We keep getting asked for a hydraulic demolition cutter for 3 to 4 t excavators. The buyers are small demolition contractors who run their own machines and pay for every repair. They cut thin concrete walls, rebar and light sections in dust and falling rubble. They'll grease once a day, but they want to change the fastest-wearing parts on site with hand tools. Plan on 150 a year.

It hangs on two 45 mm carrier pins, 217 mm apart, with 160 mm clear for the arm between the bosses. The machine gives one two-way circuit, 250 bar and 50 L/min, ending in G 1/2 with cone seats. There's no second circuit, and nobody wants a cable on the arm. I need 380 kN deep in the throat and at least 120 kN at the tips, a mouth that opens at least 180 mm, and closing in 2.5 s or less. The operator must be able to turn the cutter under power, round and round, at about 10 rpm. Lifting is forbidden, but a 50 kg cut-off has to stay put for the moment it takes to lower it. Keep it under 280 kg and no wider than 700 mm at any point of the stroke, so it gets between walls.

Works cost should stay below about €9,000, so go easy on tooling. We have the usual heavy fabrication shop: saws, presses, rolls, plate cutting, welding, lathes, machining centres and paint. Around us are forges, foundries of every kind, gear cutters, hardeners, grinders, platers, moulders, spring makers and the hydraulics dealers.

The designer's answer:

**What the jaws and the head must stand**

- Throat: I take the 380 kN at 110 mm below the jaw pivots, near the blades' inner end. That is 380 × 0.110 = 42 kN·m per jaw.
- Carrier: a 4 t machine can lean its whole weight on the tips, about 39 kN. The slewing ring is 0.7 m above them, so it sees about 27 kN·m of tilt.
- Cut-off: 50 kg held 0.5 m off the slew axis twists the head with up to 245 N·m.
- One jaw may jam while the other is free. That is a rare overload, not a working load.

**Two jaws, two pivots, two cylinders**

| Choice | Taken | Rejected, and why |
|---|---|---|
| Cylinders | one beside each jaw | One across the top of both jaws: its 152 mm barrel has to pass between frame plates that now stand 72 mm apart, so the pivot pins' span would about double |
| Pivots | one per jaw, 150 mm apart | One common pin: two hubs share the same width, so bush pressure doubles from 115 to about 230 MPa |
| Keeping jaws in step | short link | Gear segments at 75 mm radius: a jam puts 635 kN on a tooth. With module 12 and 66 mm width that is 800 MPa before the tooth form factor of over 2 |
| Turning the head | sequence valve on the opening line | Electric selector valve: needs a cable |
| Frame and jaws | cut from plate | Steel castings: several large patterns to pay off over 150 a year, against the cost aim |

**Bore between width and closing time**

A 120 mm bore gives 25 MPa × 11,310 mm² = 283 kN. The heel is 169 mm long, and its lever stays between 161 and 169 mm over the 80 mm stroke. With 5% friction the worst moment is 0.95 × 283 × 0.161 = 43 kN·m.

- A 100 mm bore needs a heel of about 237 mm. The cutter would grow to about 740 mm, over the 700 limit.
- A 130 mm bore on this heel takes 2.12 L, or 2.55 s, which is too slow. The 120 bore takes 1.81 L, or 2.2 s.

The stroke turns each jaw 27.5°. The tips open to 215 mm, and the blades pass each other at the end.

**Pivots, heels and link**

In a throat cut the pivot carries √((433 + 61.6)² + 276²) = 566 kN. Two bushes 38 mm long on a 65 mm pin bear 566,000/(65 × 76) = 115 MPa. That calls for hardened steel bushes and daily grease. The heel bushes on their 50 mm pin bear 111 MPa over seats and collars.

The link's lever is 73 mm, so a jam of one jaw gives 47.6/0.073 = 650 kN. Two link plates of 25.4 mm, with 13 mm beside each 40 mm pin, see 650,000/1,321 = 490 MPa. That rules out structural steel and leads to 450 HB wear plate. The pins see 259 MPa in double shear. At the very end of the stroke the lever can shrink to 58 mm, and these stresses rise by a fifth.

**Frame: thick at the pivots, thin at the top**

The two plates are 50.8 mm thick at the pivots and taper to 17 mm under the ring. Full thickness throughout would add more than 30 kg and use up the mass allowance. Three identical webs and the lower flange close the frame. The inner faces are recessed for the jaw hubs and, deeper, for the link.

**Turning on two hoses**

When the jaws are fully open, or stall on the way there, the opening line passes 210 bar and the sequence valve feeds 2.7 L/min to a 50 cm³ orbital motor. That is 54 rpm, and 10 rpm at the head through 96:18 teeth. A pilot-operated valve traps the oil otherwise, and a 140 bar relief valve lets the head give under a blow. A check valve keeps cutting pressure out of the motor.

| Axis | Needs | Has |
|---|---|---|
| Each jaw | 42 kN·m | 43 kN·m at the worst end, before friction in the pivots |
| Slew, driving | friction only, since the jaws are open and empty; to be tested | 62 N·m × 5.33 = 331 N·m, about 320 after gear losses |
| Slew, holding | 245 N·m | up to 590 N·m at 140 bar |
| Ring bolts, M10 | 4 × 27/(14 × 0.32) = 24 kN at worst on the inner circle, where gaps over the frame plates make 16 bolts count as 14 | 16 per race, class 10.9, proof load 48 kN each |

**How the main families are made at 150 a year**

| Pieces | Material | Process and what it asks |
|---|---|---|
| Frame plates, jaws, timing link | wear steel 450 HB | flame cut, then milled; frame bores finished in line after welding |
| Lower flange | wear steel 450 HB | laser cut; ring seat cut after welding |
| Upper flange, ears, webs | S355 | laser cut; flange faced after welding |
| Bracket walls and covers | S235 | laser cut, some bent |
| Blades | 42CrMo4 | milled and tapped soft, hardened, ground |
| Pins | 42CrMo4 | turned, hardened through, ground |
| Bushes | 16MnCr5 | turned from tube, case hardened, ground |
| Barrels | S355 | thick tube, bored; honed after the fork is welded on |
| Barrel forks, lugs | cast steel | investment cast; small parts with shapes that would waste bar |
| Rods; rotary stem | 42CrMo4; C45 | turned, drilled, ground, chromed |
| Pinion | 42CrMo4 | turned, hobbed, hardened |
| Guide pads, thrust washers | phosphor bronze | milled; turned |

Bought: slewing ring, motor, valve cartridges, seals, hoses, fittings, screws and warning signs.

**Oil lines**

There is no cable. Two outer hoses run from swivel elbows on the ears. Inside the bracket nothing moves, so the lines are bent steel tube. A rotary joint on the slew axis passes both lines into the frame. Four DN6 hoses lead from it to the rod eyes, and drillings in the rods feed both chambers, so none of these four leaves the frame. Steel shrouds cover the rods.

**Assembly and site repairs**

1. Weld frame and bracket, finish their seats and bores, paint.
2. Bolt ring and frame under the bracket; fit stem, valve block and motor from above.
3. Join the jaws with the link on the bench and slide them up between the plates. Pivot pins go in from behind, nuts in front.
4. Slide in the guide pads, pin on the tested cylinders, connect hoses through the hatches.

On site, each jaw's two blades come off with five countersunk screws. The guide pads slide out of open pockets with the jaws in place. There are ten grease nipples.

**Check against the brief**

| Target | Verdict |
|---|---|
| 380 kN in the throat | missed by calculation, and to be tested: 392 kN at the worst end of the stroke with 5% lost in the cylinder, but pivot friction of 0.1 would take another 566 × 0.0325 × 0.1/0.110 = 17 kN and leave about 375 kN. Before release, the heels must grow from 169 to 185 mm, which keeps their lever at 173 mm or more: 0.95 × 283 × 0.173/0.110 = 423 kN, and even friction of 0.15 in pivots and heel pins, (566 × 185/169 × 0.0325 + 283 × 0.025) × 0.15/0.110 = 37 kN, leaves about 386 kN. That costs some 32 mm of width and 23 mm of opening, both still within the brief, and puts a tenth more load on link and frame |
| 120 kN at the tips | met by calculation: 139 kN, or about 130 kN after friction of 0.15 in pivots and heel pins |
| Opening 180 mm | met: 215 mm |
| Closing 2.5 s | 2.2 s from the flow; to be tested with hose losses |
| Width 700 mm | met: about 625 mm at its widest, late in the closing stroke |
| 280 kg | 250 kg estimated; to be weighed |
| Powered turning, 10 rpm | met by calculation, but one way only and not with a cut-off in the jaws |
| Holding a 50 kg cut-off | torque is enough; creep to be tested. The cylinders have no load-holding valves, so a burst hose would drop it: the manual and a yellow sign bolted to each side of the bracket tell everyone to keep clear of a held cut-off. That isn't enough: each cylinder needs a piloted check valve right at its closing port before release |
| Carrier pins, arm gap, one circuit, no cable | met: 45 mm bores 217 mm apart, 160 mm between the bosses, two hoses with G 1/2 swivel nuts, nothing electric |
| Dust and rubble | rods shrouded and pivots sealed; cylinder and link pins not yet |
| Site repairs with hand tools | met for blades and guide pads |
| Daily greasing | interval to be tested |
| €9,000 | not costed, so quotes must settle it before release; served by plate instead of large castings, one web used three times, and catalogue ring, motor and valves |

The model still has the 169 mm heels. Longer ones need new edges on jaws and frame, and new places for the cylinders and the link's pins, so that both pistons still reach each end together.

**Weak spots that stay open**

- The head has no command or reverse of its own. It starts whenever the opening line passes 210 bar, so it can't be turned while the jaws grip something. The buyers must still be asked whether that will do.
- The motor leaks a little, so an off-centre load creeps. Its supplier must give the leakage at 58 bar; if the cut-off won't stay put, the motor needs a brake.
- A jam of one jaw makes the jaw arms yield locally at their bores. Their eyes must grow: the left one has only 5.5 mm of steel round its bush.
- The cylinder and link pins have no dust seals and must get them, and all pins are softer than their bushes, so the pins wear first.
- The frame web ends are estimated to last about 64,000 full-force throat cuts, or a quarter fewer with the longer heels, as a weld's life falls with the cube of its load, and the barrels' joints with their forks about 460,000 full-pressure strokes. Both are still to be tested, and the buyers must still be asked how many cuts they expect.
- The DN6 hoses to the full-bore chambers carry 25 L/min each at about 13 m/s on closing, and about 35 L/min on opening, which costs pressure and heat. The loss must be worked out, and the hoses widened if closing takes over 2.5 s.
- The ring's rating for 27 kN·m must be confirmed by its supplier.
- The blades' screw holes run through to the shear face and collect dirt; they need plugs.

design.py (build123d, millimetres) builds the pieces and their assembly, and ends with product, the parts list, where each made piece names the folder of its shop programs. Its other words: bodies: what moves as one, the first standing still; joins: how the copies of a body hold; joints: a tree, each at 0 in the pose drawn; stops: copies that meet at the end of a range; loops: pins that close a linkage; couples: gears, screws, belts and cables; cables: drawn only; order: each copy with the way it comes from, and how far; show: about six seconds of the product at work; stands: false if it is held, hung or bolted down; mounted: what a wall, door or bench holds; part_of: the larger machine; yearly: how many are made in a year; spec: the ratings, loads, sizes and flows of such a product; drives: what moves each axis; tools: tool points with their payload. Part 1 of 3:

FILE: design.py
"""Twin-cylinder demolition cutter with a powered slewing head, for excavators of 3 to 4 t."""
import functools
import math
from collections import namedtuple

from build123d import *

# Heights are measured from the jaw pivots; x runs across the jaws, y along the pins.

HANG = 309  # jaw pivots above the tips
SLEW_POSE = 3
T_SHIM, T_LID, T_COVER, T_WALL, T_EAR, T_BASE, T_LINK, T_FRAME, T_JAW = 0.46, 3.04, 4.76, 7.94, 12.7, 19.05, 25.4, 50.8, 76.2  # stock sheet and plate
G18, G14, G38, G12 = (9.728, 0.907), (13.157, 1.337), (16.662, 1.337), (20.955, 1.814)  # ISO 228 pipe threads: diameter, pitch

# A drilled hole: mouth, direction, drill, depth of the full diameter, and its thread if it has one
Bore = namedtuple("Bore", "at along d depth tap tap_depth pitch", defaults=(0, 0, 0))
UP, DOWN = (0, 0, 1), (0, 0, -1)


def around(radius, count, first=0):
    return [(radius * math.cos(math.radians(first + 360 * k / count)), radius * math.sin(math.radians(first + 360 * k / count))) for k in range(count)]


def tapped(points, z, size, through=0, depth=0):
    """Metric coarse holes that go down from z, through a plate or blind."""
    pitch, drill = {5: (0.8, 4.2), 6: (1, 5), 8: (1.25, 6.8), 10: (1.5, 8.5), 12: (1.75, 10.2)}[size]
    return [Bore((x, y, z), DOWN, drill, (through or depth) + 3 * pitch, size, through or depth, pitch) for x, y in points]


def nipple_hole(at, along, depth):
    return Bore(at, along, 9, depth, 10, 8, 1)  # M10 x 1 for a DIN 71412 grease nipple


def port(at, along, thread):
    return Bore(at, along, 11.8 if thread is G14 else 15, 15.5, thread[0], 13, thread[1])


# ---- Slewing ring
FRAME_TOP, RIM_T, SEAT_T = 358, 9.5, 16  # both flanges are faced after welding, and each centres its race on a spigot
RING_FOOT = FRAME_TOP + SEAT_T
RING_D, RACE_D, NECK_D, OUTER_FOOT, OUTER_TOP, INNER_TOP = 400, 350, 340, 381, 407, 402
RACE_PILOT, PILOT_PLAY = (300, 3.5), 0.1
DECK = OUTER_TOP + RIM_T
BALL_D, BALLS, BALL_Z = 12.7, 72, 393
OUTER_BOLTS = around(190, 16)
INNER_BOLTS = [p for p in around(160, 18, 10) if abs(p[1]) > 50] + around(160, 2)  # one bolt a side stands between the frame plates
MODULE, RING_TEETH, PINION_TEETH, BACKLASH = 3, 96, 18, 0.3
MOTOR_Y = MODULE * (RING_TEETH - PINION_TEETH) / 2
PINION_FOOT, PINION_W, PINION_HUB_D = 381, 21, 30
SHAFT_D, SHAFT_SHOULDER, SHAFT_KEYWAY, KEY_W, KEY_H, KEY_L, KEYWAY_TO = 16, 7, 3, 5, 5, 16, 10.3  # DIN 6885 keyway
PINION_D, PINION_L = MODULE * (PINION_TEETH + 2), DECK - SHAFT_SHOULDER - PINION_FOOT
PINION_OUT = [(PINION_D - 2, 0), (PINION_D, 1), (PINION_D, PINION_W - 1), (PINION_D - 2, PINION_W), (PINION_HUB_D + 3, PINION_W), (PINION_HUB_D, PINION_W + 1.5), (PINION_HUB_D, PINION_L - 0.5), (PINION_HUB_D - 1, PINION_L)]
MOTOR_PILOT, MOTOR_FLANGE_T, MOTOR_D, MOTOR_L, MOTOR_BOLT_X = 63, 10, 60, 126, 40  # two-bolt flange of the compact orbital motors, 8 to 50 cm3
MOTOR_PORT = (16, -33, 112)  # both ports face the valve block

# ---- Bracket
FLANGE_R, FLANGE_REAR_X = 203, 114
EAR_X, EAR_R, EAR_REAR, EAR_FOOT, EAR_SHOULDER = 95, 49, 200, -137, 538
CARRIER_PINS = [(-195, 551), (-10, 665)]  # y, z
CARRIER_PIN_D, BOSS_D, BOSS_IN, PIN_BOSS_L, LOCK_BOSS_L = 45, 76, 15, 37, 51  # 45 mm carrier pins, 160 between the bosses
LOCK_HOLE = Bore((0, BOSS_D / 2, 40), (0, -1, 0), 11, BOSS_D + 2)  # for the carrier pin's cross bolt
SWIVEL_AT, SWIVEL_D, SWIVEL_L, SWIVEL_STUD = (-70, 572), 46, 38, 21
SIDE_WINDOW, SIDE_COVER, SIDE_AT, SIGN_T = (56, 62), (102, 92), (60, 502), 0.5
SIDE_BOLTS = [(y, z) for y in (-40, 40) for z in (-35, 35)]
EAR_HOLES = tapped([(SIDE_AT[0] + y, SIDE_AT[1] + z - DECK) for y, z in SIDE_BOLTS], T_EAR, 8, T_EAR)
EAR_PORT = Bore((SWIVEL_AT[0], SWIVEL_AT[1] - DECK, T_EAR), DOWN, 25, T_EAR + 6, 27, T_EAR, 2)
SCALLOP = 16
FRONT_WALL_Y, FRONT_WALL_H, FRONT_BOLTS = -122, 134, [(x, 506 - DECK) for x in (-78, 78)]
FRONT_WALL_HOLES = tapped(FRONT_BOLTS, T_WALL, 8, T_WALL)
REAR_WALL_Y, REAR_WALL_TOP, REAR_LIP_Y, WALL_BEND_R, BEND_R, REAR_WINDOW = 188.4, 531, 158, 12, 8, (120, 74)
REAR_BOLTS = [(x, z - DECK) for x in (-76, 76) for z in (434, 496)]
TOP_BOLTS = [(x, 175) for x in (-76, 76)]
REAR_WALL_HOLES = [Bore((x, REAR_WALL_Y + T_WALL, z), (0, -1, 0), 6.8, T_WALL + 4, 8, T_WALL, 1.25) for x, z in REAR_BOLTS] + tapped(TOP_BOLTS, REAR_WALL_TOP - DECK, 8, T_WALL + 1)
COVER_W, COVER_CORNER, REAR_COVER_Z, REAR_COVER_CLIP, NUT_NOTCH = 180, 11, (419, 513), 12, (21, 429)
TOP_COVER_FOOT, TOP_COVER_Z, TOP_COVER_R, TOP_COVER_END = 488, 587, 25, 196
TOP_COVER_KNEE, TOP_COVER_FALL = 160, 45  # the cover falls to the rear wall at this angle
TOP_COVER_NOTCH = (22, 90, 6)  # the cover lifts out past the upper bosses
TOP_COVER_BROW = TOP_COVER_KNEE - (TOP_COVER_Z - REAR_WALL_TOP) / math.tan(math.radians(TOP_COVER_FALL))

# ---- Rotary joint: the seals and guide bands lie in the body and run on the stem's chrome
STEM_D, STEM_PLAY, STEM_FOOT, STEM_HEAD_D, STEM_HEAD_T, STEM_WAY_X = 40, 0.1, 327, 100, 10, 10
BODY, BODY_FOOT, BODY_EARS, BODY_BORE, SEAL_PITCH, BAND_PITCH = (108, 68, 70), 332, 112, STEM_D + 0.4, 21, 58
CLOSE_Z, OPEN_Z = (BODY_FOOT + (BODY[2] + k * SEAL_PITCH) / 2 for k in (-1, 1))
groove_in_body = lambda root, width, from_middle: (root, (BODY[2] - width) / 2 + from_middle, width)  # root diameter, start, width
SEAL_GROOVES = [groove_in_body(STEM_D + 11, 4.2, k * SEAL_PITCH) for k in (-1, 0, 1)]  # housing of a 40 mm rotary seal, ISO 7425-2
BAND_GROOVES = [groove_in_body(STEM_D + 3, 5.6, k * BAND_PITCH / 2) for k in (-1, 1)]
OIL_GROOVES = [groove_in_body(STEM_D + 12, 9, k * SEAL_PITCH / 2) for k in (-1, 1)]
BODY_IN = [(BODY_BORE, 0), (BODY_BORE, BODY[2] - 1), (BODY_BORE + 2, BODY[2])]
BODY_SEAT = FRAME_TOP + T_BASE - BODY_FOOT
BODY_FLOAT, SHOULDER, SHOULDER_CBORE = 1, (8, 10), (17, 9.7)  # the body centres itself on the stem; two shoulder screws in wide holes turn it and keep it down
BODY_BOLTS = around(45, 2, 90)
BODY_PORTS = [(-s * 37, s * y, z) for s in (1, -1) for y, z in ((22.5, CLOSE_Z), (-7.5, OPEN_Z))]  # x, y, height of its groove; each feeds the far cylinder, on the side of its port there
BODY_HOLES = [b for x, y, z in BODY_PORTS for b in (port((x, y, 0), UP, G14), Bore((x, y, 0), UP, 8, z - BODY_FOOT))]
BODY_CROSS_HOLES = [Bore((math.copysign(BODY[0] / 2, x), y, z - BODY_FOOT), (-math.copysign(1, x), 0, 0), 8.8, 44, G18[0], 10, G18[1]) for x, y, z in BODY_PORTS]
STEM_L, STEM_RUN = DECK - STEM_FOOT, STEM_D - STEM_PLAY
STEM_NECKS = [[(STEM_RUN - less, z - STEM_FOOT + u) for less, u in ((0, -7.5), (2.4, -4.5), (2.4, 4.5), (0, 7.5))] for z in (CLOSE_Z, OPEN_Z)]  # the cross holes lie sunk, so that they cut no seal on the way in
STEM_OUT = [(STEM_RUN - 2.4, 0), (STEM_RUN, 4), (STEM_RUN, STEM_L), (STEM_HEAD_D - 1, STEM_L), (STEM_HEAD_D, STEM_L + 0.5), (STEM_HEAD_D, STEM_L + STEM_HEAD_T - 1), (STEM_HEAD_D - 2, STEM_L + STEM_HEAD_T)]
VALVE_FOOT = DECK + STEM_HEAD_T
VALVE_BOLTS = [(x, y) for x in (-30, 30) for y in (-24, 24)]
STEM_HOLES = [Bore((x, y, STEM_L + STEM_HEAD_T), DOWN, 9, STEM_HEAD_T + 1) for x, y in VALVE_BOLTS]
STEM_HOLES += [Bore((s * STEM_WAY_X, 0, STEM_L + STEM_HEAD_T), DOWN, 9, VALVE_FOOT - z + 2) for s, z in ((1, CLOSE_Z), (-1, OPEN_Z))]
STEM_HOLES += [Bore((s * STEM_D / 2, 0, z - STEM_FOOT), (-s, 0, 0), 8, STEM_D / 2 - STEM_WAY_X) for s, z in ((1, CLOSE_Z), (-1, OPEN_Z))]

# ---- Slew valve
VALVE, VALVE_INLET_Z, CARTRIDGE_X, SPOT_FACE, FACE_SEAL = (120, 66, 80), 14, 32, (30, 3), (15, 1.5)
# SAE size 08 cavities: an O-ring seat, a 3/4-16 UNF thread, and steps (diameter, depth), whose reamed lands have lead-ins of 20 degrees
INCH, CAVITY_SEAT, CAVITY_LEAD = 25.4, (20.6, 2.9), 20
CAVITY_THREAD = (3 / 4 * INCH, INCH / 16)
TWO_WAY, THREE_WAY = [(17.5, 15.5), (INCH / 2, 27.8)], [(17.5, 17.3), (5 / 8 * INCH, 31.6), (9 / 16 * INCH, 43.3)]
CAVITIES = {"Holding valve": (CARTRIDGE_X, VALVE[2] - SPOT_FACE[1], THREE_WAY), "Sequence valve": (-CARTRIDGE_X, VALVE[2] - SPOT_FACE[1], THREE_WAY), "Relief valve": (0, VALVE[2], TWO_WAY)}  # x, seat, steps
CAVITY_THREADS = [Bore((x, 0, seat), DOWN, *steps[0], CAVITY_THREAD[0], 12.7, CAVITY_THREAD[1]) for x, seat, steps in CAVITIES.values()]
# The motor is fed by the lower gallery, which joins the sequence valve's outlet, the relief valve's nose and the holding valve's pilot;
# it returns by the upper one, which joins the sides of relief valve and holding valve
GALLERIES = {1: (VALVE[2] - 16, 0), -1: (VALVE[2] - 31.5, CARTRIDGE_X)}  # end of the block: height, the x that it reaches
VALVE_HOLES = [Bore((x, y, VALVE[2]), DOWN, 9, VALVE[2] + 1) for x, y in VALVE_BOLTS] + [Bore((0, 0, VALVE[2]), DOWN, 9, VALVE[2] - GALLERIES[-1][0] + 1)]
VALVE_HOLES += [Bore((s * CARTRIDGE_X, 0, VALVE[2]), DOWN, d, VALVE[2] - VALVE_INLET_Z - short) for s, d, short in ((1, 5.5, 3), (-1, 9, 1))]
VALVE_HOLES += [hole for s, (z, reach) in GALLERIES.items() for hole in (
    Bore((s * STEM_WAY_X, 0, 0), UP, 9, VALVE_INLET_Z),
    port((s * VALVE[0] / 2, 0, VALVE_INLET_Z), (-s, 0, 0), G38), Bore((s * VALVE[0] / 2, 0, VALVE_INLET_Z), (-s, 0, 0), 10, VALVE[0] / 2 - STEM_WAY_X),
    port((s * VALVE[0] / 2, 0, z), (-s, 0, 0), G14), Bore((s * VALVE[0] / 2, 0, z), (-s, 0, 0), 7, VALVE[0] / 2 + reach - 5))]
# A check valve under the holding valve's nose keeps the closing line's pressure out of the motor; it seals on the flat floor of its hole
CHECK_SEAT, CHECK_L, CHECK_NOSE = Bore((CARTRIDGE_X, 0, VALVE[2] - SPOT_FACE[1] - THREE_WAY[-1][1]), DOWN, 8.8, 10, G18[0], 8.5, G18[1]), 9, 3

# ---- Flanges; levels are measured from the underside
MOTOR_BOLTS = [(x, MOTOR_Y) for x in (-MOTOR_BOLT_X, MOTOR_BOLT_X)]
GEAR_NIPPLE, RACE_NIPPLE = (-145, 30), (-36, -154)
UPPER_FLANGE_BORES = [((0, 0), STEM_D), ((0, MOTOR_Y), MOTOR_PILOT)]
UPPER_FLANGE_HOLES = tapped(VALVE_BOLTS + MOTOR_BOLTS, T_EAR, 8, T_EAR) + [Bore((*GEAR_NIPPLE, T_EAR), DOWN, 9, T_EAR + 3, 10, T_EAR, 1)]
LOWER_FLANGE_R, TROUGH = 172, (26, 14)  # the pinion's bolt runs round in a trough: width, floor
LOWER_FLANGE_HOLES = tapped(BODY_BOLTS, T_BASE, 6, T_BASE) + [nipple_hole((*RACE_NIPPLE, 0), UP, T_BASE + 1)]

# ---- Frame; a plate's levels are measured from its inner face
PIVOT_X, UPPER_PIN, LOWER_PIN = 75, (178, 312), (236, 52)
GREASE_WINDOWS = [(0, 0), (23, 62)]
LINK_PINS = [(10.3, 44), (-5, -23.9)]  # on the right jaw, on the left jaw; placed so that both pistons reach each end together and leave the link unloaded
FRAME_IN = 36
LEVEL_LOW, LEVEL_HIGH, LEVEL_FLOOR, LEVEL_THROAT, SLOPE = 43, 17, 9, 31, (72, 205)
LEVEL_HUB, LEVEL_LINK, HUB_R = 9, 23.5, 40  # the inner faces are recessed for the hubs, and deeper for the link, round a land for each thrust washer
HUB_RECESS = [(-140, -130), (140, -130), (140, 45), (-140, 45)]
LINK_CHANNEL = [(-50, -130, 0), (35, -130, 0), (PIVOT_X, 0, -HUB_R), (35, 68, 35), (-1, 39, 35), (-PIVOT_X, 0, -HUB_R), (-15, -55, 35)]  # open to the throat, where the link comes in
PIVOT_D, PIVOT_END_D, SOCKET_FLOOR = 65, 50, 29  # a pivot pin sits in a socket of the front plate, and only its end goes on to the nut
PIN_D, GREASE_WINDOW_D = 40, 21
WAIST = [(198, 80, -100), (153, 220, -55), (*UPPER_PIN, 38), (163, FRAME_TOP, 0)]  # circles x, z, radius, which the edge runs round
THROAT_EDGE = [(-88, -111, 12), (-59, -119, 3), (-49, -92, -7), (22, -55, 30)]
POCKET_TOP, POCKET_L, POCKET_TILT = 225, 164, 9.5  # its floor leans with the plate's face
POCKET_FLOOR = Pos(0, POCKET_TOP, LEVEL_FLOOR) * Rot(-POCKET_TILT, 0, 0)
FRAME_POCKET = [(-85, -POCKET_L, 22), (85, -POCKET_L, 22), (85, 0, 40), (-85, 0, 40)]  # corners x, z, radius
THROAT_RELIEF = [(21, -100), (130, -100), (130, -50), (21, -50, 14)]
THROAT_STEPS = ([(-54, -130), (60, -130), (60, -58), (-39.5, -58, 7), (-54, -87)], [(-54, -130), (60, -130), (60, -80), (-50.5, -80, 7), (-54, -87)], (41, 39, 37, 35, 33, LEVEL_THROAT))
HATCH = [(-42, 233, 20), (42, 233, 20), (72, 254, 12), (82, 342, 9), (-82, 342, 9), (-72, 254, 12)]
HATCH_WINDOW = [(-48, 256, 20), (48, 256, 20), (58, 326, 15), (-58, 326, 15)]
HATCH_SCREWS = [(0, 242), (-62, 261), (62, 261), (-71, 331), (71, 331)]
HATCH_FLOOR, HATCH_SINK = LEVEL_HIGH - T_COVER, (5.5, 11.2)  # ISO 10642 M5
LOCK_R, NUT_TURNS = 32, {1: 15, -1: 30}  # how far each pivot nut stands round
HEAD_LOCK_R, HEAD_TURNS = 39, {1: -30, -1: 15}  # likewise for the pins' heads
GUIDE_AT, GUIDE_LEAN, GUIDE, GUIDE_CORNER, GUIDE_SUNK, GUIDE_PITCH, GUIDE_CBORE = (-77, -83.5), 83.5, (62, 28, 18), 7, 15.7, 35, (20, 11)
GUIDE_SCREWS = [(GUIDE_AT[0] + x, GUIDE_AT[1] + z) for x, z in around(GUIDE_PITCH / 2, 2, GUIDE_LEAN)]
GUIDE_HOLES = tapped(around(GUIDE_PITCH / 2, 2), GUIDE[2], 10, GUIDE[2])
LOCK_HOLES = tapped([(s * PIVOT_X + x, z) for s in (1, -1) for x, z in around(LOCK_R, 12, NUT_TURNS[s])], T_FRAME, 6, depth=14)  # twelve places for the six lock screws
HEAD_LOCK_HOLES = tapped([(-s * PIVOT_X - x, z) for s, turn in HEAD_TURNS.items() for x, z in around(HEAD_LOCK_R, 6, turn) + around(HEAD_LOCK_R, 1, turn + 90)], T_FRAME, 6, depth=14)  # six lock screws and a key screw
Side = namedtuple("Side", "boss pad_r hand bore lock_holes")  # what differs between the plates; boss: the edge round a pivot
FRONT_SIDE = Side((PIVOT_X, 0, 42), 39, 1, PIVOT_END_D, LOCK_HOLES)
REAR_SIDE = Side((PIVOT_X + 2, -6, 48), 46, -1, PIVOT_D, HEAD_LOCK_HOLES)
HATCH_HOLES = tapped(HATCH_SCREWS, HATCH_FLOOR, 5, HATCH_FLOOR)
WEB_X, WEB_FOOT, CROSS_WEB_Z = 80, 85, 150  # two upright webs and one across them close the frame to a box
WEB_TAB, TAB_PLAY = (40, 3), 0.4  # their tabs sit in pockets, and locate the plates for welding
LUG_AT, LUG_W, LUG_R, LUG_H, LUG_T, LUG_EYE, LUG_FOOT = (88, 248), 74, 25, 42, 9, 15, (31, 19, 5)
LUG_FEET = around(25, 2)

# ---- Jaws; x runs outward from the middle of the cutter, and levels are measured from the shear plane
JAW_HUB, HUB_FACE, LINK_R, LINK_PIN_D = 33, 37.5, 33, 40
JAW_EDGE = 3.5
JAW_OUTLINE = [(21, -254, -80), (105, -303, 6), (128, -269, 40), (203, -271, 6), (140, -190, 101), (*LOWER_PIN, 37), (129, 123, -91), (121, 62, -30)]
# Each outline goes on over the hub and round a short timing arm; arms and link are sized to hold one cylinder against a jammed jaw
RIGHT_EYE, LEFT_EYE = LINK_PINS[0], (-LINK_PINS[1][0], LINK_PINS[1][1])
RIGHT_ARM = [(22, 48, 34), (*RIGHT_EYE, LINK_R), (-2, -26, -34.5), (27, -50, -10), (16, -76, 4)]  # hollow below its eye, for the left arm
LEFT_ARM = [(72, 0, 48), (*LEFT_EYE, 28.5), (-5, -88, -20)]
# Terraces: the highest contour, the lowest, and the levels; the contours between are evenly spaced
HEEL_LEVELS, RIM_LEVELS, POCKET_LEVELS = (31.5, 30, 28.5, 27, 25.5, 24, 22.5), (21, 19.5, 18), (16.5, 15, 13.5, 12, 10.5)
BLADE_SIDE = [
    ([(-60, 120), (-60, -330), (300, -330), (300, 120)], None, (JAW_HUB,)),
    ([(85, 60), (122, 20, 45), (122, -25, 45), (90, -56, 20), (89, -90, 20), (188, -218, 60), (205, -252, 10), (222, -290), (300, -290), (300, 120), (85, 120)],
     [(120, 70), (150, 25, 50), (148, -15, 45), (117, -52, 20), (115, -80, 20), (196, -210, 20), (222, -213, 10), (250, -275), (300, -275), (300, 120), (120, 120)], HEEL_LEVELS),
    ([(278, -62), (262, -48, 8), (253, -4, 45), (205, 24, 20), (170, -10, 10), (150, -115, 20), (197, -206, 20), (223, -209, 10), (255, -275), (300, -275)],
     [(275, -122), (248, -108, 8), (244, -12, 45), (205, 17, 20), (170, -12, 10), (158, -120, 20), (199, -200, 20), (225, -203, 10), (262, -275), (300, -275)], RIM_LEVELS)]
SCREW_SIDE = [
    ([(120, -128), (150, -330), (300, -330), (300, -128)], None, (36,)),
    ([(-60, -163), (80, -159, 200), (124, -152, 7), (127, -126), (300, -126), (300, 120), (-60, 120)], None, (JAW_HUB,)),
    ([(165, -92, 7), (124, -123, 7), (200, -235, 20), (203, -262, 10), (212, -300), (300, -300), (300, -140), (215, -110)],
     [(168, -95, 7), (146, -111, 7), (190, -205, 20), (222, -207, 10), (250, -285), (300, -285), (300, -140), (215, -110)], (JAW_HUB, 30, 27, 24, 21, 18)),
    ([(85, 60), (120, 22, 45), (123, -10, 8), (150, -28), (200, -145, 8), (300, -145), (300, 120), (85, 120)],
     [(120, 70), (146, 28, 50), (149, -4, 8), (160, -28), (200, -145, 8), (300, -145), (300, 120), (120, 120)], HEEL_LEVELS),
    ([(275, -62), (258, -50, 8), (251, -5, 45), (205, 22, 20), (180, 0, 10), (190, -150, 8), (300, -150)],
     [(270, -108), (245, -90, 8), (242, -12, 45), (205, 15, 20), (180, -2, 10), (190, -150, 8), (300, -150)], RIM_LEVELS)]
BLADE_SIDE_POCKET = ([(187, -39, 53), (153, -52, 27), (198, -176, 17)], [(187, -39, 50.6), (153, -52, 24.6), (192, -110, 34)], POCKET_LEVELS)
SCREW_SIDE_POCKET = ([(187, -38, 51), (141, -20, 14), (200, -174, 22)], [(187, -38, 48.6), (141, -20, 11.6), (192, -108, 33)], POCKET_LEVELS)
JAW_RELIEF, RELIEF_LEVEL = [(-10, -60), (-10, -330), (227, -330), (227, -295), (143, -234, 12), (147, -200, 20), (48, -47, 10)], -1  # room for the other jaw's blades
BLADE, BLADE_AT, BLADE_LEAN, BLADE_PITCH, BLADE_CORNER, BLADE_RAKE, BLADE_GAP = (150, 38, 20), (68, -143), 60, 50, 7, 8, 0.2
SEAT_LEVEL = -BLADE[2] - BLADE_GAP / 2 - T_SHIM
SHIM_INSET, SHIM_BEHIND_EDGE = 0.4, 3  # shims of 0.3 to 0.9 set the side play to 0.1, the guide gap to 0.25 and the blade gap to 0.2


def on_blade(u, v, *radius):
    """The point of a jaw that lies u along the inner blade from its middle and v toward its back."""
    c, s = math.cos(math.radians(BLADE_LEAN)), math.sin(math.radians(BLADE_LEAN))
    return (BLADE_AT[0] + u * c + v * s, BLADE_AT[1] - u * s + v * c, *radius)


TIP_BACK, TIP_END, TIP_EDGE = [(138, -198, BLADE_CORNER), (133, -250, 150), (147, -292, BLADE_CORNER)], -308, ((-61, -272), 160)  # the edge is hollow: centre, radius
TIP_RAMP = (40, 1.4, 4)  # the point's shear face is relieved, so that jaws that are pushed aside still pass: direction, depth, angle
TIP_OUTLINE = [on_blade(BLADE[0] / 2 + 0.1, -25), on_blade(BLADE[0] / 2 + 0.1, BLADE[1] / 2), *TIP_BACK, (122, TIP_END, 10), (84, TIP_END)]
BLADE_SEAT = [on_blade(-BLADE[0] / 2 - 0.1, -40), on_blade(-BLADE[0] / 2 - 0.1, BLADE[1] / 2 + 0.05, BLADE_CORNER - 0.3), on_blade(BLADE[0] / 2, BLADE[1] / 2 + 0.05),
              *[(x + 0.05, z + (0.1 if k == 0 else -0.05), r) for k, (x, z, r) in enumerate(TIP_BACK)], (97, -324.1), (0, -324.1)]
TIP_SCREWS = [(114, -226), (122, -278)]
BLADE_HOLES = tapped([(k * BLADE_PITCH, 0) for k in (-1, 0, 1)], BLADE[2], 12, BLADE[2])
TIP_HOLES = tapped(TIP_SCREWS, BLADE[2], 12, BLADE[2])
BLADE_SCREWS = list(zip([on_blade(k * BLADE_PITCH, 0) for k in (-1, 0, 1)] + TIP_SCREWS, [JAW_HUB] * 2 + [T_JAW / 2] * 3))  # place, level of the face
SCREW_SINK, SCREW_HEAD_D, SCREW_HOLE_D = 0.5, 26.9, 13.5  # ISO 10642 M12

# ---- Pins and bushes; turned outlines are lists of diameter and length
PLAY, PRESS, BUSH_PLAY = 0.04, 0.08, 0.1  # a bush closes by 0.06 as it is pressed in
SQUEEZE, SEAL_PRESS = 0.8, 0.2  # seals are drawn free: their lips and rims stand this far into what they press on
Bush = namedtuple("Bush", "bore outside length collar collar_t grooved", defaults=(0, 0, False))
GREASE_GAP, GREASE_WAY = 3, (3, 1)  # two bushes meet over each pin's grease hole, and four grooves lead along them
PIVOT_BUSH = Bush(PIVOT_D, 71, HUB_FACE + 2 - GREASE_GAP / 2, grooved=True)  # its end stands out of the hub, and carries shim and thrust washer
HEEL_BUSH = Bush(50, 56, HEEL_LEVELS[-1] - GREASE_GAP / 2, 64, 4.5, grooved=True)
EYE_BUSH, EYE_GROOVE = Bush(PIN_D, 48, 70), 16  # the wide groove keeps the load near the frame plates
LINK_BUSH = Bush(LINK_PIN_D + 0.2, 46, 2 * JAW_HUB)  # its play takes up 0.4 between the cylinders' lengths
WASHER_T, WASHER_LIP, DUST_SEAL_W = FRAME_IN + LEVEL_HUB - HUB_FACE - T_SHIM - 0.05, 1.8, 3.5  # the thrust washer holds the dust seal behind a lip
WASHER_OUT = [(2 * HUB_R, 0), (2 * HUB_R, WASHER_T - 1), (2 * HUB_R - 4, WASHER_T)]  # a lead-in between the frame plates
WASHER_IN = [(PIVOT_BUSH.outside + 0.5, 0), (PIVOT_BUSH.outside, 0.5), (PIVOT_BUSH.outside, WASHER_T - WASHER_LIP), (PIVOT_D + 0.5, WASHER_T - WASHER_LIP), (PIVOT_D + 0.5, WASHER_T - 0.5), (PIVOT_D + 1.5, WASHER_T)]
COLLAR_D, COLLAR_T, NUT_AF, NUT_H, PIVOT_THREAD, COLLAR_CBORE = 76, 10, 46, 22, (30, 1.5), (14, 6)
PIVOT_GRIP = 2 * (FRAME_IN + T_FRAME)
PIVOT_HEAD_D, PIVOT_STEP = 90, PIVOT_GRIP - T_FRAME + SOCKET_FLOOR - 0.5
PIVOT_PIN_OUT = [(PIVOT_HEAD_D - 2, -COLLAR_T), (PIVOT_HEAD_D, 1 - COLLAR_T), (PIVOT_HEAD_D, -0.5), (PIVOT_HEAD_D - 1, 0), (PIVOT_D - PLAY, 0), (PIVOT_D - PLAY, PIVOT_STEP - 3), (PIVOT_D - 2, PIVOT_STEP),
                 (PIVOT_END_D - PLAY, PIVOT_STEP), (PIVOT_END_D - PLAY, PIVOT_GRIP - 5), (PIVOT_END_D - 2, PIVOT_GRIP - 2),
                 (PIVOT_THREAD[0], PIVOT_GRIP - 2), (PIVOT_THREAD[0], PIVOT_GRIP + NUT_H - 1.5), (PIVOT_THREAD[0] - 3, PIVOT_GRIP + NUT_H)]
PIVOT_PIN_RELIEF = (27.6, PIVOT_GRIP - 2, 4)
PIVOT_PIN_HOLES = [nipple_hole((0, 0, -COLLAR_T), UP, COLLAR_T + PIVOT_GRIP / 2 + 2), Bore((0, PIVOT_D / 2, PIVOT_GRIP / 2), (0, -1, 0), 4, PIVOT_D / 2)]
# A notch in the head, in line with the grease hole, goes over a key screw that stays in the rear plate; so the hole lies by the neutral plane
KEY_NOTCH, KEY_AT = 11, (0, HEAD_LOCK_R)
NUT_BLANK_D = 52  # the hexagon's corners are turned to this
NUT_OUT = [(COLLAR_D - 1, 0), (COLLAR_D, 0.5), (COLLAR_D, COLLAR_T - 1), (COLLAR_D - 2, COLLAR_T), (NUT_BLANK_D, COLLAR_T), (NUT_BLANK_D, NUT_H - 2), (NUT_AF - 1, NUT_H)]
CAP_T, UPPER_CAP_D, LOWER_CAP_D, CAP_SCREWS, CAP_CBORE = 11, 54, 44, around(8.5, 2), (14, 7.5)
FORK_IN, FORK_OUT, FORK_R = HEEL_LEVELS[-1] + HEEL_BUSH.collar_t + 0.5, 47, 38
FORK_LIP = 3.5  # the lower pin is stepped down inside the front cheek, where the cap lies on this lip
FORK_BORE = [(HEEL_BUSH.bore + 1, -FORK_OUT), (HEEL_BUSH.bore, 0.5 - FORK_OUT), (HEEL_BUSH.bore, FORK_OUT - FORK_LIP), (PIN_D, FORK_OUT - FORK_LIP), (PIN_D, FORK_OUT - 0.5), (PIN_D + 1, FORK_OUT)]
TAB_Y = FRAME_IN + LEVEL_HIGH + 0.8
UPPER_GRIP, LOWER_GRIP = 2 * (TAB_Y + T_WALL) + 1, 2 * FORK_OUT + 0.8  # the caps seat on the pins, which keep this end play
# A flat on each cylinder pin's head lies against a stop, so the pin turns only in its bush, and its grease hole stays in the neutral plane
Pin = namedtuple("Pin", "d grip head flat flat_toward")
EYE_PIN, HEEL_PIN, PIN_HEAD_T = Pin(EYE_BUSH.bore, UPPER_GRIP, 58, 23, 180), Pin(HEEL_BUSH.bore, LOWER_GRIP, 64, 27, 90), 8
STOP_AT, LEDGE_AT = (pin.flat + 0.5 for pin in (EYE_PIN, HEEL_PIN))
STOP_W, STOP_FOOT, STOP_LEVELS = 36, (40, 60), (9.5, 17)  # the upper stop reaches over the shroud's ear
LINK_Y = JAW_HUB + 0.3
LINK_PIN_L, LINK_PIN_RECESS = 2 * (LINK_Y + T_LINK), (18, 11)  # both nipples stand behind their windows when the tips meet
LINK_PIN_OUT = [(LINK_PIN_D - 1, 0), (LINK_PIN_D + PRESS, 2), (LINK_PIN_D + PRESS, LINK_PIN_L - 2), (LINK_PIN_D - 1, LINK_PIN_L)]
NIPPLE_SEAT = (0, 0, LINK_PIN_L - LINK_PIN_RECESS[1])
LINK_PIN_HOLES = [nipple_hole(NIPPLE_SEAT, DOWN, 10), Bore(NIPPLE_SEAT, DOWN, 5, LINK_PIN_L / 2 - 8), Bore((0, LINK_PIN_D / 2, LINK_PIN_L / 2), (0, -1, 0), 4, LINK_PIN_D / 2)]
LINK_L, LINK_WAIST = math.dist(*LINK_PINS), 26  # the waist clears the hubs

# ---- Cylinders; places are measured along the axis from the upper pin
CYLINDER_L = math.dist(UPPER_PIN, LOWER_PIN)
SPLAY = math.degrees(math.atan2(LOWER_PIN[0] - UPPER_PIN[0], UPPER_PIN[1] - LOWER_PIN[1]))
BORE_D, ROD_D, STROKE, PRESSURE = 120, 63, 80, 25  # MPa
RUN_OUT = 7
EYE_R, EYE_END, EYE_W, ROD_PORT_AT, PORT_Y, ROD_WAY_Y = 36, 45.5, EYE_BUSH.length, 30, 14, 10.5
GLAND_L, GLAND_RIM, GLAND_THREAD, PISTON_L, PISTON_THREAD, SPIGOT = 40, 3, (128, 2), 34, (48, 2), (52, 10)
# The fine threads of gland and piston are shorter than their diameter; the full force stresses them to 130 and 200 MPa
GLAND_AT = EYE_END + 1 + RUN_OUT
PISTON_AT = GLAND_AT + GLAND_L + STROKE - RUN_OUT
ROD_END = PISTON_AT + PISTON_L - 2
ROD_OUT = [(ROD_D - 0.04, EYE_END), (ROD_D - 0.04, PISTON_AT - 2), (ROD_D - 1.5, PISTON_AT), (SPIGOT[0] - 0.1, PISTON_AT), (SPIGOT[0] - 0.1, PISTON_AT + SPIGOT[1] - 1), (SPIGOT[0] - 1.5, PISTON_AT + SPIGOT[1]),
           (PISTON_THREAD[0], PISTON_AT + SPIGOT[1]), (PISTON_THREAD[0], ROD_END - 1.5), (PISTON_THREAD[0] - 3, ROD_END)]
ROD_GROOVES = [(47.1, PISTON_AT + 3, 4), (45, PISTON_AT + SPIGOT[1], 4)]
# Two long drillings feed the chambers: one is open at the rod's end, the other is plugged there and opens behind the piston
ROD_HOLES = [Bore((0, -ROD_WAY_Y, ROD_END), DOWN, 15, ROD_END - ROD_PORT_AT - 3.5), Bore((0, ROD_WAY_Y, ROD_END), DOWN, 15, ROD_END - ROD_PORT_AT - 3.5, G38[0], 13, G38[1]),
             Bore((0, ROD_D / 2, PISTON_AT - 5), (0, -1, 0), 6, ROD_D / 2 - ROD_WAY_Y)]
ROD_HOLES += [b for y in (-PORT_Y, PORT_Y) for b in (port((-EYE_R, y, ROD_PORT_AT), (1, 0, 0), G14), Bore((-EYE_R, y, ROD_PORT_AT + 2), (1, 0, 0), 7, EYE_R - 2))]
PISTON_OUT = [(BORE_D - 1.5, 0), (BORE_D - 0.5, 0.5), (BORE_D - 0.5, PISTON_L - 0.5), (BORE_D - 1.5, PISTON_L)]
PISTON_IN = [(SPIGOT[0] + 1.5, 0), (SPIGOT[0], 2), (SPIGOT[0], SPIGOT[1] + 1), (PISTON_THREAD[0], SPIGOT[1] + 3), (PISTON_THREAD[0], PISTON_L - 0.5), (PISTON_THREAD[0] + 1, PISTON_L)]
PISTON_BANDS, PISTON_SEAL = [(BORE_D - 3, z, 9.7) for z in (2, 22.3)], (104.5, 13.85, 6.3)
PISTON_LOCK = Bore((BORE_D / 2, 0, 27), (-1, 0, 0), 6.8, 45, 8, 41, 1.25)
PISTON_HOLES = [Bore((x, y, PISTON_L), DOWN, 8, 8) for x, y in around(42, 2, 90)]  # for a pin spanner
GLAND_OUT = [(140, 0), (142, 1), (142, GLAND_RIM), (GLAND_THREAD[0], GLAND_RIM), (GLAND_THREAD[0], 20.5), (GLAND_THREAD[0] - 3, 22), (BORE_D - 0.08, 22), (BORE_D - 0.08, GLAND_L - 1), (BORE_D - 1, GLAND_L)]
WIPER_GROOVE, WIPER_MOUTH, WIPER_H = (ROD_D + 8, 1.5, 5), ROD_D + 5.5, 7  # housing of a 63 mm snap-in wiper, ISO 6195 A
WIPER_SEAT = sum(WIPER_GROOVE[1:])
GLAND_IN = [(WIPER_MOUTH, 0), (WIPER_MOUTH, WIPER_SEAT), (ROD_D + 0.4, WIPER_SEAT), (ROD_D + 0.4, 33.5), (70, 33.5), (70, GLAND_L)]
GLAND_RELIEF, GLAND_RING_GROOVE, ROD_SEAL_GROOVE, ROD_BAND_GROOVE = (125, GLAND_RIM, 4), (111.8, 29, 7.3), (78, 9.5, 10.5), (ROD_D + 3, 22, 9.7)
GLAND_HOLES = [Bore((x, y, 0), UP, 8, 8) for x, y in around(50, 2)]  # for a pin spanner
BARREL_D, BARREL_AT = 152.4, GLAND_AT + GLAND_RIM
BASE_D, BASE_UNDER, BASE_TOP, BASE_EDGE_R, BASE_BLEND = 160, 38, 65.4, 12, 10  # heights above the lower pin
BASE_FACE, BASE_DISH, BARREL_SPIGOT = CYLINDER_L - PISTON_AT - PISTON_L - RUN_OUT, (100, 0.5), (127, 11.5)
BASE_LIP, SEAT_R, SPIGOT_NOSE = BASE_TOP + 6, 6.35, (122, 5)  # the barrel's seat ends in a wide radius, and a bevelled lip keeps the weld's root away from it
BARREL_SEAM, WELD_ROOT_D, WELD_BEVEL = CYLINDER_L - BASE_LIP - BARREL_AT, 128, 12  # a bevelled butt joint, fused right down to the spigot; the weld that fills it is left out
BARREL_L, BEVEL_AT = BARREL_SEAM + BARREL_SPIGOT[1], BARREL_SEAM - (BARREL_D - 1 - WELD_ROOT_D) / 2 * math.tan(math.radians(WELD_BEVEL))
BARREL_OUT = [(BARREL_D - 2, 0), (BARREL_D, 1), (BARREL_D, BEVEL_AT - 0.5), (BARREL_D - 1, BEVEL_AT), (WELD_ROOT_D, BARREL_SEAM),
              (BARREL_SPIGOT[0], BARREL_SEAM), (BARREL_SPIGOT[0], BARREL_L - SPIGOT_NOSE[1]), (SPIGOT_NOSE[0], BARREL_L)]
BARREL_IN = [(GLAND_THREAD[0] + 2, 0), (GLAND_THREAD[0], 1), (GLAND_THREAD[0], 22), (BORE_D + 2.5, 22), (BORE_D, 25.5), (BORE_D, BARREL_L)]
BARREL_RELIEF = (GLAND_THREAD[0] + 0.6, 18, 4)
GLAND_LOCK = Bore((BARREL_D / 2, 0, 10), (-1, 0, 0), 5, 17, 6, 15, 1)  # under the shroud at every stroke
SEAT_D, DISH_FLOOR = BARREL_SPIGOT[0] + 0.15, BASE_FACE - BASE_DISH[1]
SEAT_CENTRE = (SEAT_D / 2 - SEAT_R, DISH_FLOOR + SEAT_R)  # the radius runs as deep as the dish, and so clears the piston's edge
BASE_RECESSES = [(SEAT_D, SEAT_CENTRE[1]), (2 * SEAT_CENTRE[0], BASE_FACE), (BASE_DISH[0], DISH_FLOOR)]  # the barrel's seat, the piston's stop, and a dish that lets the oil under the piston
LID_AT, LID_D, SHROUD_L, SHROUD_BORE, TAB_R, TAB_FOOT = 42, 158, 102, 154.4, 35, 40
SHROUD_OUT = [(159, 0), (160, 0.5), (160, 48), (165.1, 50), (165.1, SHROUD_L - 0.5), (164.1, SHROUD_L)]
SHROUD_IN = [(SHROUD_BORE, 0), (SHROUD_BORE, SHROUD_L - 1), (SHROUD_BORE + 2, SHROUD_L)]

# ---- Hoses
HOSE_D, HOSE_BORE, GUARD_WIRE, GUARD_R, GUARD_PITCH, GUARD_CLOSE = 17.4, 9.5, 2.6, 10.3, 5, 55
HOSE_END_L, HOSE_SOCKET, HOSE_START = 42, 8, SWIVEL_AT[1] + 28
HOSE_X = EAR_X + T_EAR + SWIVEL_STUD
CLOSING_HOSE = [(127, -70, 676), (116, -72, 708), (90, -78, 733), (50, -86, 747), (11, -93, 745), (-38, -100, 730), (-80, -106, 701), (-121, -110, 652), (-150, -112, 592), (-170, -112, 513), (-182, -112, 449), (-191, -112, 397)]
OPENING_HOSE = [(-130, -70, 670), (-133, -74, 699), (-142, -86, 725), (-157, -112, 739), (-175, -149, 729), (-194, -185, 695), (-209, -212, 639), (-222, -232, 554), (-229, -239, 472), (-230, -240, 366), (-230, -240, 313)]
# In the bracket nothing moves, so the lines are bent steel tubes on cutting-ring banjos (ISO 8434-1)
Banjo = namedtuple("Banjo", "thread tube out leg nut")
SMALL_BANJO, LARGE_BANJO, INLET_TILT, MOTOR_TUBE_Z = Banjo(G14, 8, 10, 28, 17), Banjo(G38, 12, 13, 34, 22), 25, 490
# The cylinders' hoses have a swivel nut at each end, and bend at 75 on their way across the frame
ADAPTER_THREAD, ADAPTER_HEX, NUT_AT, NUT_SEAT, NUT_L, FERRULE_L, ELBOW_AT, ELBOW_TURN, ELBOW_LEG = (14, 1.5), (17, 8), 10, 8, 16, 24, 22, 45, 32
STRAIGHT_L, ROD_HOSE_VIA = NUT_L + 2 + FERRULE_L, {CLOSE_Z: (42, 18, 254), OPEN_Z: (42, -11, 254)}

# ---- Sketches and cutters that the pieces share
def belt(circles):
    """The face whose edge runs anticlockwise round circles (x, y, r) on their tangents; r < 0 is a hollow, r = 0 a corner."""
    turns = []
    for (x, y, r), (u, v, q) in zip(circles, circles[1:] + circles[:1]):
        turns.append(math.atan2(v - y, u - x) - math.acos((r - q) / math.hypot(u - x, v - y)))
    on = lambda c, a: (c[0] + c[2] * math.cos(a), c[1] + c[2] * math.sin(a))
    with BuildSketch() as sketch:
        with BuildLine():
            for k, c in enumerate(circles):
                come, go = turns[k - 1], turns[k]
                if c[2]:
                    sweep_by = (go - come) % math.tau if c[2] > 0 else -((come - go) % math.tau)
                    ThreePointArc(on(c, come), on(c, come + sweep_by / 2), on(c, go))
                Line(on(c, go), on(circles[(k + 1) % len(circles)], go))
        make_face()
    return sketch.sketch


def rounded(corners):
    """The polygon through corners (x, y), each rounded by its third number if it has one."""
    points, ends = [Vector(c[0], c[1]) for c in corners], []
    with BuildSketch() as sketch:
        with BuildLine():
            for k, p in enumerate(points):
                r = corners[k][2] if len(corners[k]) > 2 else 0
                a, b = (points[k - 1] - p).normalized(), (points[(k + 1) % len(points)] - p).normalized()
                half = math.acos(a.dot(b)) / 2
                ends.append((p + a * r / math.tan(half), p + b * r / math.tan(half)))
                if r:
                    ThreePointArc(ends[-1][0], p + (a + b).normalized() * (r / math.sin(half) - r), ends[-1][1])
            for k in range(len(points)):
                Line(ends[k - 1][1], ends[k][0])
        make_face()
    return sketch.sketch


def terraces(highest, lowest, levels, outline=rounded):
    """Each level with its contour, in even steps from the highest contour to the lowest."""
    share = lambda k: k / max(len(levels) - 1, 1)
    return [(level, outline([tuple(u + (v - u) * share(k) for u, v in zip(a, b)) for a, b in zip(highest, lowest or highest)])) for k, level in enumerate(levels)]


def section(outside, inside=None):
    """Half the section of a turned piece along Z."""
    inside = inside or [(0, outside[0][1]), (0, outside[-1][1])]
    return Plane.XZ * rounded([(d / 2, z) for d, z in outside + inside[::-1]])


def band(d0, d1, z, width):
    """Half the section of a groove or a plain ring."""
    return section([(max(d0, d1), z), (max(d0, d1), z + width)], [(min(d0, d1), z), (min(d0, d1), z + width)])


def lead_in(d, length, by=0.5, z=0):
    """The outline of a bore with a chamfer at each mouth."""
    return [(d + 2 * by, z), (d, z + by), (d, z + length - by), (d + 2 * by, z + length)]


def bores(holes):
    """What drills and taps take away."""
    out = []
    for h in holes:
        thread = [(h.tap, 0), (h.tap, h.tap_depth), (h.d, h.tap_depth)] if h.tap else [(h.d, 0)]
        with BuildPart() as hole:
            revolve(Plane.XZ * rounded([(d / 2, z) for d, z in [(0, 0), *thread, (h.d, h.depth), (0, h.depth + 0.3 * h.d)]]), Axis.Z)
        out.append(Plane(h.at, z_dir=h.along) * hole.part)
    return out


def teeth(count, inner, outer, thicker):
    """The face of a 20 degree involute wheel between two radii, with a tooth on +X."""
    pitch_r = MODULE * count / 2
    base_r = pitch_r * math.cos(math.radians(20))
    involute = lambda r: math.tan(a := math.acos(min(base_r / r, 1))) - a
    half = lambda r: (math.pi * MODULE / 2 + thicker) / (2 * pitch_r) + involute(pitch_r) - involute(r)
    at = lambda r, a: (r * math.cos(a), r * math.sin(a))
    foot = max(inner, base_r)
    with BuildSketch() as wheel:
        with BuildLine():
            for k in range(count):
                a, step = math.tau * k / count, math.tau / count
                for s in (-1, 1):
                    ThreePointArc(*[at(r, a + s * half(r)) for r in (foot, (foot + outer) / 2, outer)])
                    if foot > inner:
                        Line(at(inner, a + s * half(foot)), at(foot, a + s * half(foot)))
                ThreePointArc(at(outer, a - half(outer)), at(outer, a), at(outer, a + half(outer)))
                ThreePointArc(at(inner, a + half(foot)), at(inner, a + step / 2), at(inner, a + step - half(foot)))
        make_face()
    return wheel.sketch


def plate(sketch, thickness, holes=()):
    """A flat piece: its cut outline, then its drilled and tapped holes."""
    with BuildPart() as piece:
        extrude(sketch, thickness, dir=UP)
        if holes:
            add(bores(holes), mode=Mode.SUBTRACT)
    return piece.part


# ---- Bracket
def upper_flange_blank():
    return belt([(0, 0, FLANGE_R), (FLANGE_REAR_X, FLANGE_R + 1, 0), (-FLANGE_REAR_X, FLANGE_R + 1, 0)])


def spigot(d, foot, top):
    """The outline of a race's spigot, with a lead-in at its free end."""
    return [(d, foot), (d, top - math.copysign(1, top - foot)), (d - 2, top)]


def make_upper_flange():
    with BuildPart() as flange:
        extrude(Plane.XY.offset(T_EAR) * upper_flange_blank(), RIM_T, dir=DOWN)
        revolve(section(spigot(RACE_D, T_EAR - RIM_T, 0)), Axis.Z)
        for at, d in UPPER_FLANGE_BORES:
            with Locations((*at, T_EAR)):
                CounterSinkHole(d / 2, d / 2 + 1, counter_sink_angle=90)
        with Locations(*[(*p, T_EAR) for p in OUTER_BOLTS]):
            Hole(5.5)
        add(bores(UPPER_FLANGE_HOLES), mode=Mode.SUBTRACT)
    return flange.part


def ear_blank():
    low, high = [(y, z - DECK) for y, z in CARRIER_PINS]
    with BuildSketch() as blank:
        add(belt([(EAR_FOOT, 0, 0), (EAR_REAR, 0, 0), (EAR_REAR - 10, EAR_SHOULDER - DECK - 8, 10), (*high, EAR_R), (-180, 318, -115), (*low, EAR_R), (EAR_FOOT - 70, 12, -70)]))
        with Locations(low, high):
            Circle(BOSS_D / 2 + 0.2, mode=Mode.SUBTRACT)
        with Locations((SIDE_AT[0], SIDE_AT[1] - DECK)):
            RectangleRounded(*SIDE_WINDOW, 15, mode=Mode.SUBTRACT)
    return blank.sketch


def make_ear():
    return plate(ear_blank(), T_EAR, EAR_HOLES + [EAR_PORT])


def boss_outline(length):
    return [(BOSS_D - 2, 0), (BOSS_D, 1), (BOSS_D, BOSS_IN - 6), (BOSS_D + 10, BOSS_IN - 1), (BOSS_D + 10, BOSS_IN), (BOSS_D, BOSS_IN), (BOSS_D, length - 1), (BOSS_D - 2, length)]


def make_pin_boss():
    with BuildPart() as boss:
        revolve(section(boss_outline(PIN_BOSS_L), lead_in(CARRIER_PIN_D, PIN_BOSS_L, 2)), Axis.Z)
    return boss.part


def make_lock_boss():
    with BuildPart() as boss:
        revolve(section(boss_outline(LOCK_BOSS_L), lead_in(CARRIER_PIN_D, LOCK_BOSS_L, 2)), Axis.Z)
        add(bores([LOCK_HOLE]), mode=Mode.SUBTRACT)
    return boss.part


def wall_blank(height):
    return rounded([(SCALLOP - EAR_X, 0), (EAR_X - SCALLOP, 0), (EAR_X, SCALLOP), (EAR_X, height), (-EAR_X, height), (-EAR_X, SCALLOP)])


def make_front_wall():
    return plate(wall_blank(FRONT_WALL_H), T_WALL, FRONT_WALL_HOLES)


def rear_wall_blank(height):
    with BuildSketch() as blank:
        add(wall_blank(height))
        RectangleRounded(REAR_WINDOW[0], 2 * REAR_WINDOW[1], 15, mode=Mode.SUBTRACT)
    return blank.sketch


def make_rear_wall():
    y, top = REAR_WALL_Y, REAR_WALL_TOP - DECK
    side = rounded([(y, 0), (y + T_WALL, 0), (y + T_WALL, top, WALL_BEND_R + T_WALL), (REAR_LIP_Y, top), (REAR_LIP_Y, top - T_WALL), (y, top - T_WALL, WALL_BEND_R)])
    with BuildPart() as wall:
        extrude(Plane.YZ * side, EAR_X + 1, both=True)
        extrude(Plane.XZ * rear_wall_blank(top + 1), 2 * y, both=True, mode=Mode.INTERSECT)
        add(bores(REAR_WALL_HOLES), mode=Mode.SUBTRACT)
    return wall.part


def make_top_cover():
    t, y, shift = T_COVER, FRONT_WALL_Y, T_COVER * math.tan(math.radians(TOP_COVER_FALL / 2))
    foot, top, rear = TOP_COVER_FOOT - DECK, TOP_COVER_Z - DECK, REAR_WALL_TOP - DECK
    side = rounded([(y, foot), (y, top, TOP_COVER_R), (TOP_COVER_BROW, top, BEND_R), (TOP_COVER_KNEE, rear, BEND_R + t), (TOP_COVER_END, rear),
                    (TOP_COVER_END, rear + t), (TOP_COVER_KNEE + shift, rear + t, BEND_R), (TOP_COVER_BROW + shift, top + t, BEND_R + t), (y - t, top + t, TOP_COVER_R + t), (y - t, foot)])
    with BuildPart() as cover:
        extrude(Plane.YZ * side, COVER_W / 2, both=True)
        fillet(cover.edges().filter_by(Axis.Y).group_by(Axis.Z)[0], COVER_CORNER)
        fillet(cover.edges().filter_by(Axis.Z).group_by(Axis.Y)[-1], COVER_CORNER)
        with BuildSketch(Plane.XY.offset(top)):
            with Locations(*[(s * COVER_W / 2, CARRIER_PINS[1][0]) for s in (1, -1)]):
                RectangleRounded(*TOP_COVER_NOTCH)
        extrude(amount=t, mode=Mode.SUBTRACT)
        with Locations(*[Plane.XZ.offset(-y) * Pos(p) for p in FRONT_BOLTS], *[(*p, rear) for p in TOP_BOLTS]):
            Cylinder(4.5, 4 * t, mode=Mode.SUBTRACT)
    return cover.part


def rear_cover_blank():
    foot, top = (z - DECK for z in REAR_COVER_Z)
    side = [(COVER_W / 2 - REAR_COVER_CLIP, foot, 8), (COVER_W / 2, foot + REAR_COVER_CLIP, 8), (COVER_W / 2, top, COVER_CORNER + 2)]
    with BuildSketch() as blank:
        add(rounded(side + [(-x, z, r) for x, z, r in reversed(side)]))
        RectangleRounded(NUT_NOTCH[0], 2 * (NUT_NOTCH[1] - DECK), 3, mode=Mode.SUBTRACT)
        with Locations(*REAR_BOLTS):
            Circle(4.5, mode=Mode.SUBTRACT)
    return blank.sketch


def make_rear_cover():
    return plate(rear_cover_blank(), T_COVER)


def side_cover_blank():
    with BuildSketch() as blank:
        RectangleRounded(*SIDE_COVER, COVER_CORNER)
        with Locations(*SIDE_BOLTS):
            Circle(4.5, mode=Mode.SUBTRACT)
    return blank.sketch


def make_side_cover():
    return plate(side_cover_blank(), T_COVER)


def make_warning_sign():
    """It lies on a side cover, under the same four bolts."""
    return plate(side_cover_blank(), SIGN_T)


# ---- Slew drive and rotary joint
def ball_track(d):
    return Pos(0, 0, BALL_Z) * make_o_ring(RACE_D - d, d)


def make_outer_race():
    with BuildPart() as race:
        revolve(section([(RING_D - 2, OUTER_FOOT), (RING_D, OUTER_FOOT + 1), (RING_D, OUTER_TOP - 1), (RING_D - 2, OUTER_TOP)], lead_in(RACE_D + PILOT_PLAY, OUTER_TOP - OUTER_FOOT, z=OUTER_FOOT)), Axis.Z)
        add(ball_track(BALL_D + 0.06), mode=Mode.SUBTRACT)
        with Locations(*[(*p, OUTER_TOP) for p in OUTER_BOLTS]):
            Hole(5.5)
    return race.part


RACE_HOLES = [Bore((*p, RING_FOOT), UP, 8.5, 24, 10, 22, 1.5) for p in INNER_BOLTS]
RACE_GREASE_WAY = [Bore((*RACE_NIPPLE, RING_FOOT), UP, 4, BALL_Z - RING_FOOT + 2), Bore((*RACE_NIPPLE, BALL_Z), (*RACE_NIPPLE, 0), 3, 14)]


def make_inner_race():
    pitch_r = MODULE * RING_TEETH / 2
    with BuildPart() as race:
        revolve(section([(NECK_D, RING_FOOT), (RACE_D, OUTER_FOOT - 5), (RACE_D, INNER_TOP)]), Axis.Z)
        extrude(Plane.XY.offset(RING_FOOT) * Rot(0, 0, 90 + SLEW_POSE) * teeth(RING_TEETH, pitch_r - 0.85 * MODULE, pitch_r + 1.25 * MODULE, BACKLASH), 50, dir=UP, mode=Mode.SUBTRACT)
        with Locations((0, 0, RING_FOOT)):
            Cylinder((RACE_PILOT[0] + PILOT_PLAY) / 2, 2 * RACE_PILOT[1], mode=Mode.SUBTRACT)
        add(ball_track(BALL_D + 0.06), mode=Mode.SUBTRACT)
        add(bores(RACE_HOLES + RACE_GREASE_WAY), mode=Mode.SUBTRACT)
    return race.part


def make_ball_row():
    """The balls with the spacers between them."""
    with BuildPart() as row:
        add(ball_track(BALL_D / 2))
        with Locations(*[(*p, BALL_Z) for p in around(RACE_D / 2, BALLS, 2)]):
            Sphere(BALL_D / 2)
    return row.part


def make_race_seal():
    with BuildPart() as seal:
        revolve(section([(RACE_D + 4, OUTER_FOOT - 4.5), (RACE_D + 6, OUTER_FOOT + SQUEEZE)], [(RACE_D - SQUEEZE, OUTER_FOOT - 4.5), (RACE_D - SQUEEZE, OUTER_FOOT + SQUEEZE)]), Axis.Z)
    return seal.part


def make_pinion():
    with BuildPart() as pinion:
        revolve(section(PINION_OUT, lead_in(SHAFT_D, PINION_L)), Axis.Z)
        extrude(teeth(PINION_TEETH, PINION_D / 2 - 2.25 * MODULE, PINION_D / 2 + 0.05, -BACKLASH), PINION_L, dir=UP, mode=Mode.INTERSECT)
        Box(KEYWAY_TO, KEY_W, PINION_L, align=(Align.MIN, Align.CENTER, Align.MIN), mode=Mode.SUBTRACT)
    return pinion.part


MOTOR_PORTS = [port((s * MOTOR_PORT[0], *MOTOR_PORT[1:]), (0, 1, 0), G14) for s in (1, -1)]
SHAFT_HOLE = Bore((0, 0, PINION_FOOT + 0.5 - DECK), UP, 5, 16, 6, 13, 1)
KEY_Z = -SHAFT_SHOULDER - PINION_L / 2


def make_motor_case():
    with BuildPart() as case:
        extrude(belt([(MOTOR_BOLT_X, 0, 9), (0, 0, 34), (-MOTOR_BOLT_X, 0, 9), (0, 0, 34)]), MOTOR_FLANGE_T, dir=UP)
        revolve(section([(MOTOR_PILOT - 2, -5), (MOTOR_PILOT - 0.05, -4), (MOTOR_PILOT - 0.05, 1), (MOTOR_D, MOTOR_FLANGE_T), (MOTOR_D, MOTOR_L - 3), (MOTOR_D - 6, MOTOR_L)]), Axis.Z)
        with Locations((0, *MOTOR_PORT[1:])):
            Box(2 * MOTOR_PORT[0] + 22, -MOTOR_PORT[1], 21, align=(Align.CENTER, Align.MIN, Align.CENTER))
        with Locations((-MOTOR_BOLT_X, 0, MOTOR_FLANGE_T), (MOTOR_BOLT_X, 0, MOTOR_FLANGE_T)):
            Hole(4.5, MOTOR_FLANGE_T)
        Cylinder(11.03, 70, mode=Mode.SUBTRACT)
        add(bores(MOTOR_PORTS), mode=Mode.SUBTRACT)
    return case.part


def make_motor_shaft():
    tip = SHAFT_HOLE.at[2]
    with BuildPart() as shaft:
        revolve(section([(SHAFT_D - 1, tip), (SHAFT_D - 0.02, tip + 0.5), (SHAFT_D - 0.02, -SHAFT_SHOULDER), (22, -SHAFT_SHOULDER), (22, 34.95)]), Axis.Z)
        with BuildSketch(Plane.YZ.offset(SHAFT_D / 2 - SHAFT_KEYWAY)):
            with Locations((0, KEY_Z)):
                SlotOverall(KEY_L, KEY_W, rotation=90)
        extrude(amount=5, mode=Mode.SUBTRACT)
        add(bores([SHAFT_HOLE]), mode=Mode.SUBTRACT)
    return shaft.part


def make_key():
    with BuildPart() as key:
        with BuildSketch():
            SlotOverall(KEY_L, KEY_W)
        extrude(amount=KEY_H)
        chamfer(key.faces().sort_by(Axis.Z)[0].edges() + key.faces().sort_by(Axis.Z)[-1].edges(), 0.3)
    return key.part


def make_stem():
    with BuildPart() as stem:
        revolve(section(STEM_OUT[:2] + sum(STEM_NECKS, []) + STEM_OUT[2:]), Axis.Z)
        add(bores(STEM_HOLES), mode=Mode.SUBTRACT)
    return stem.part
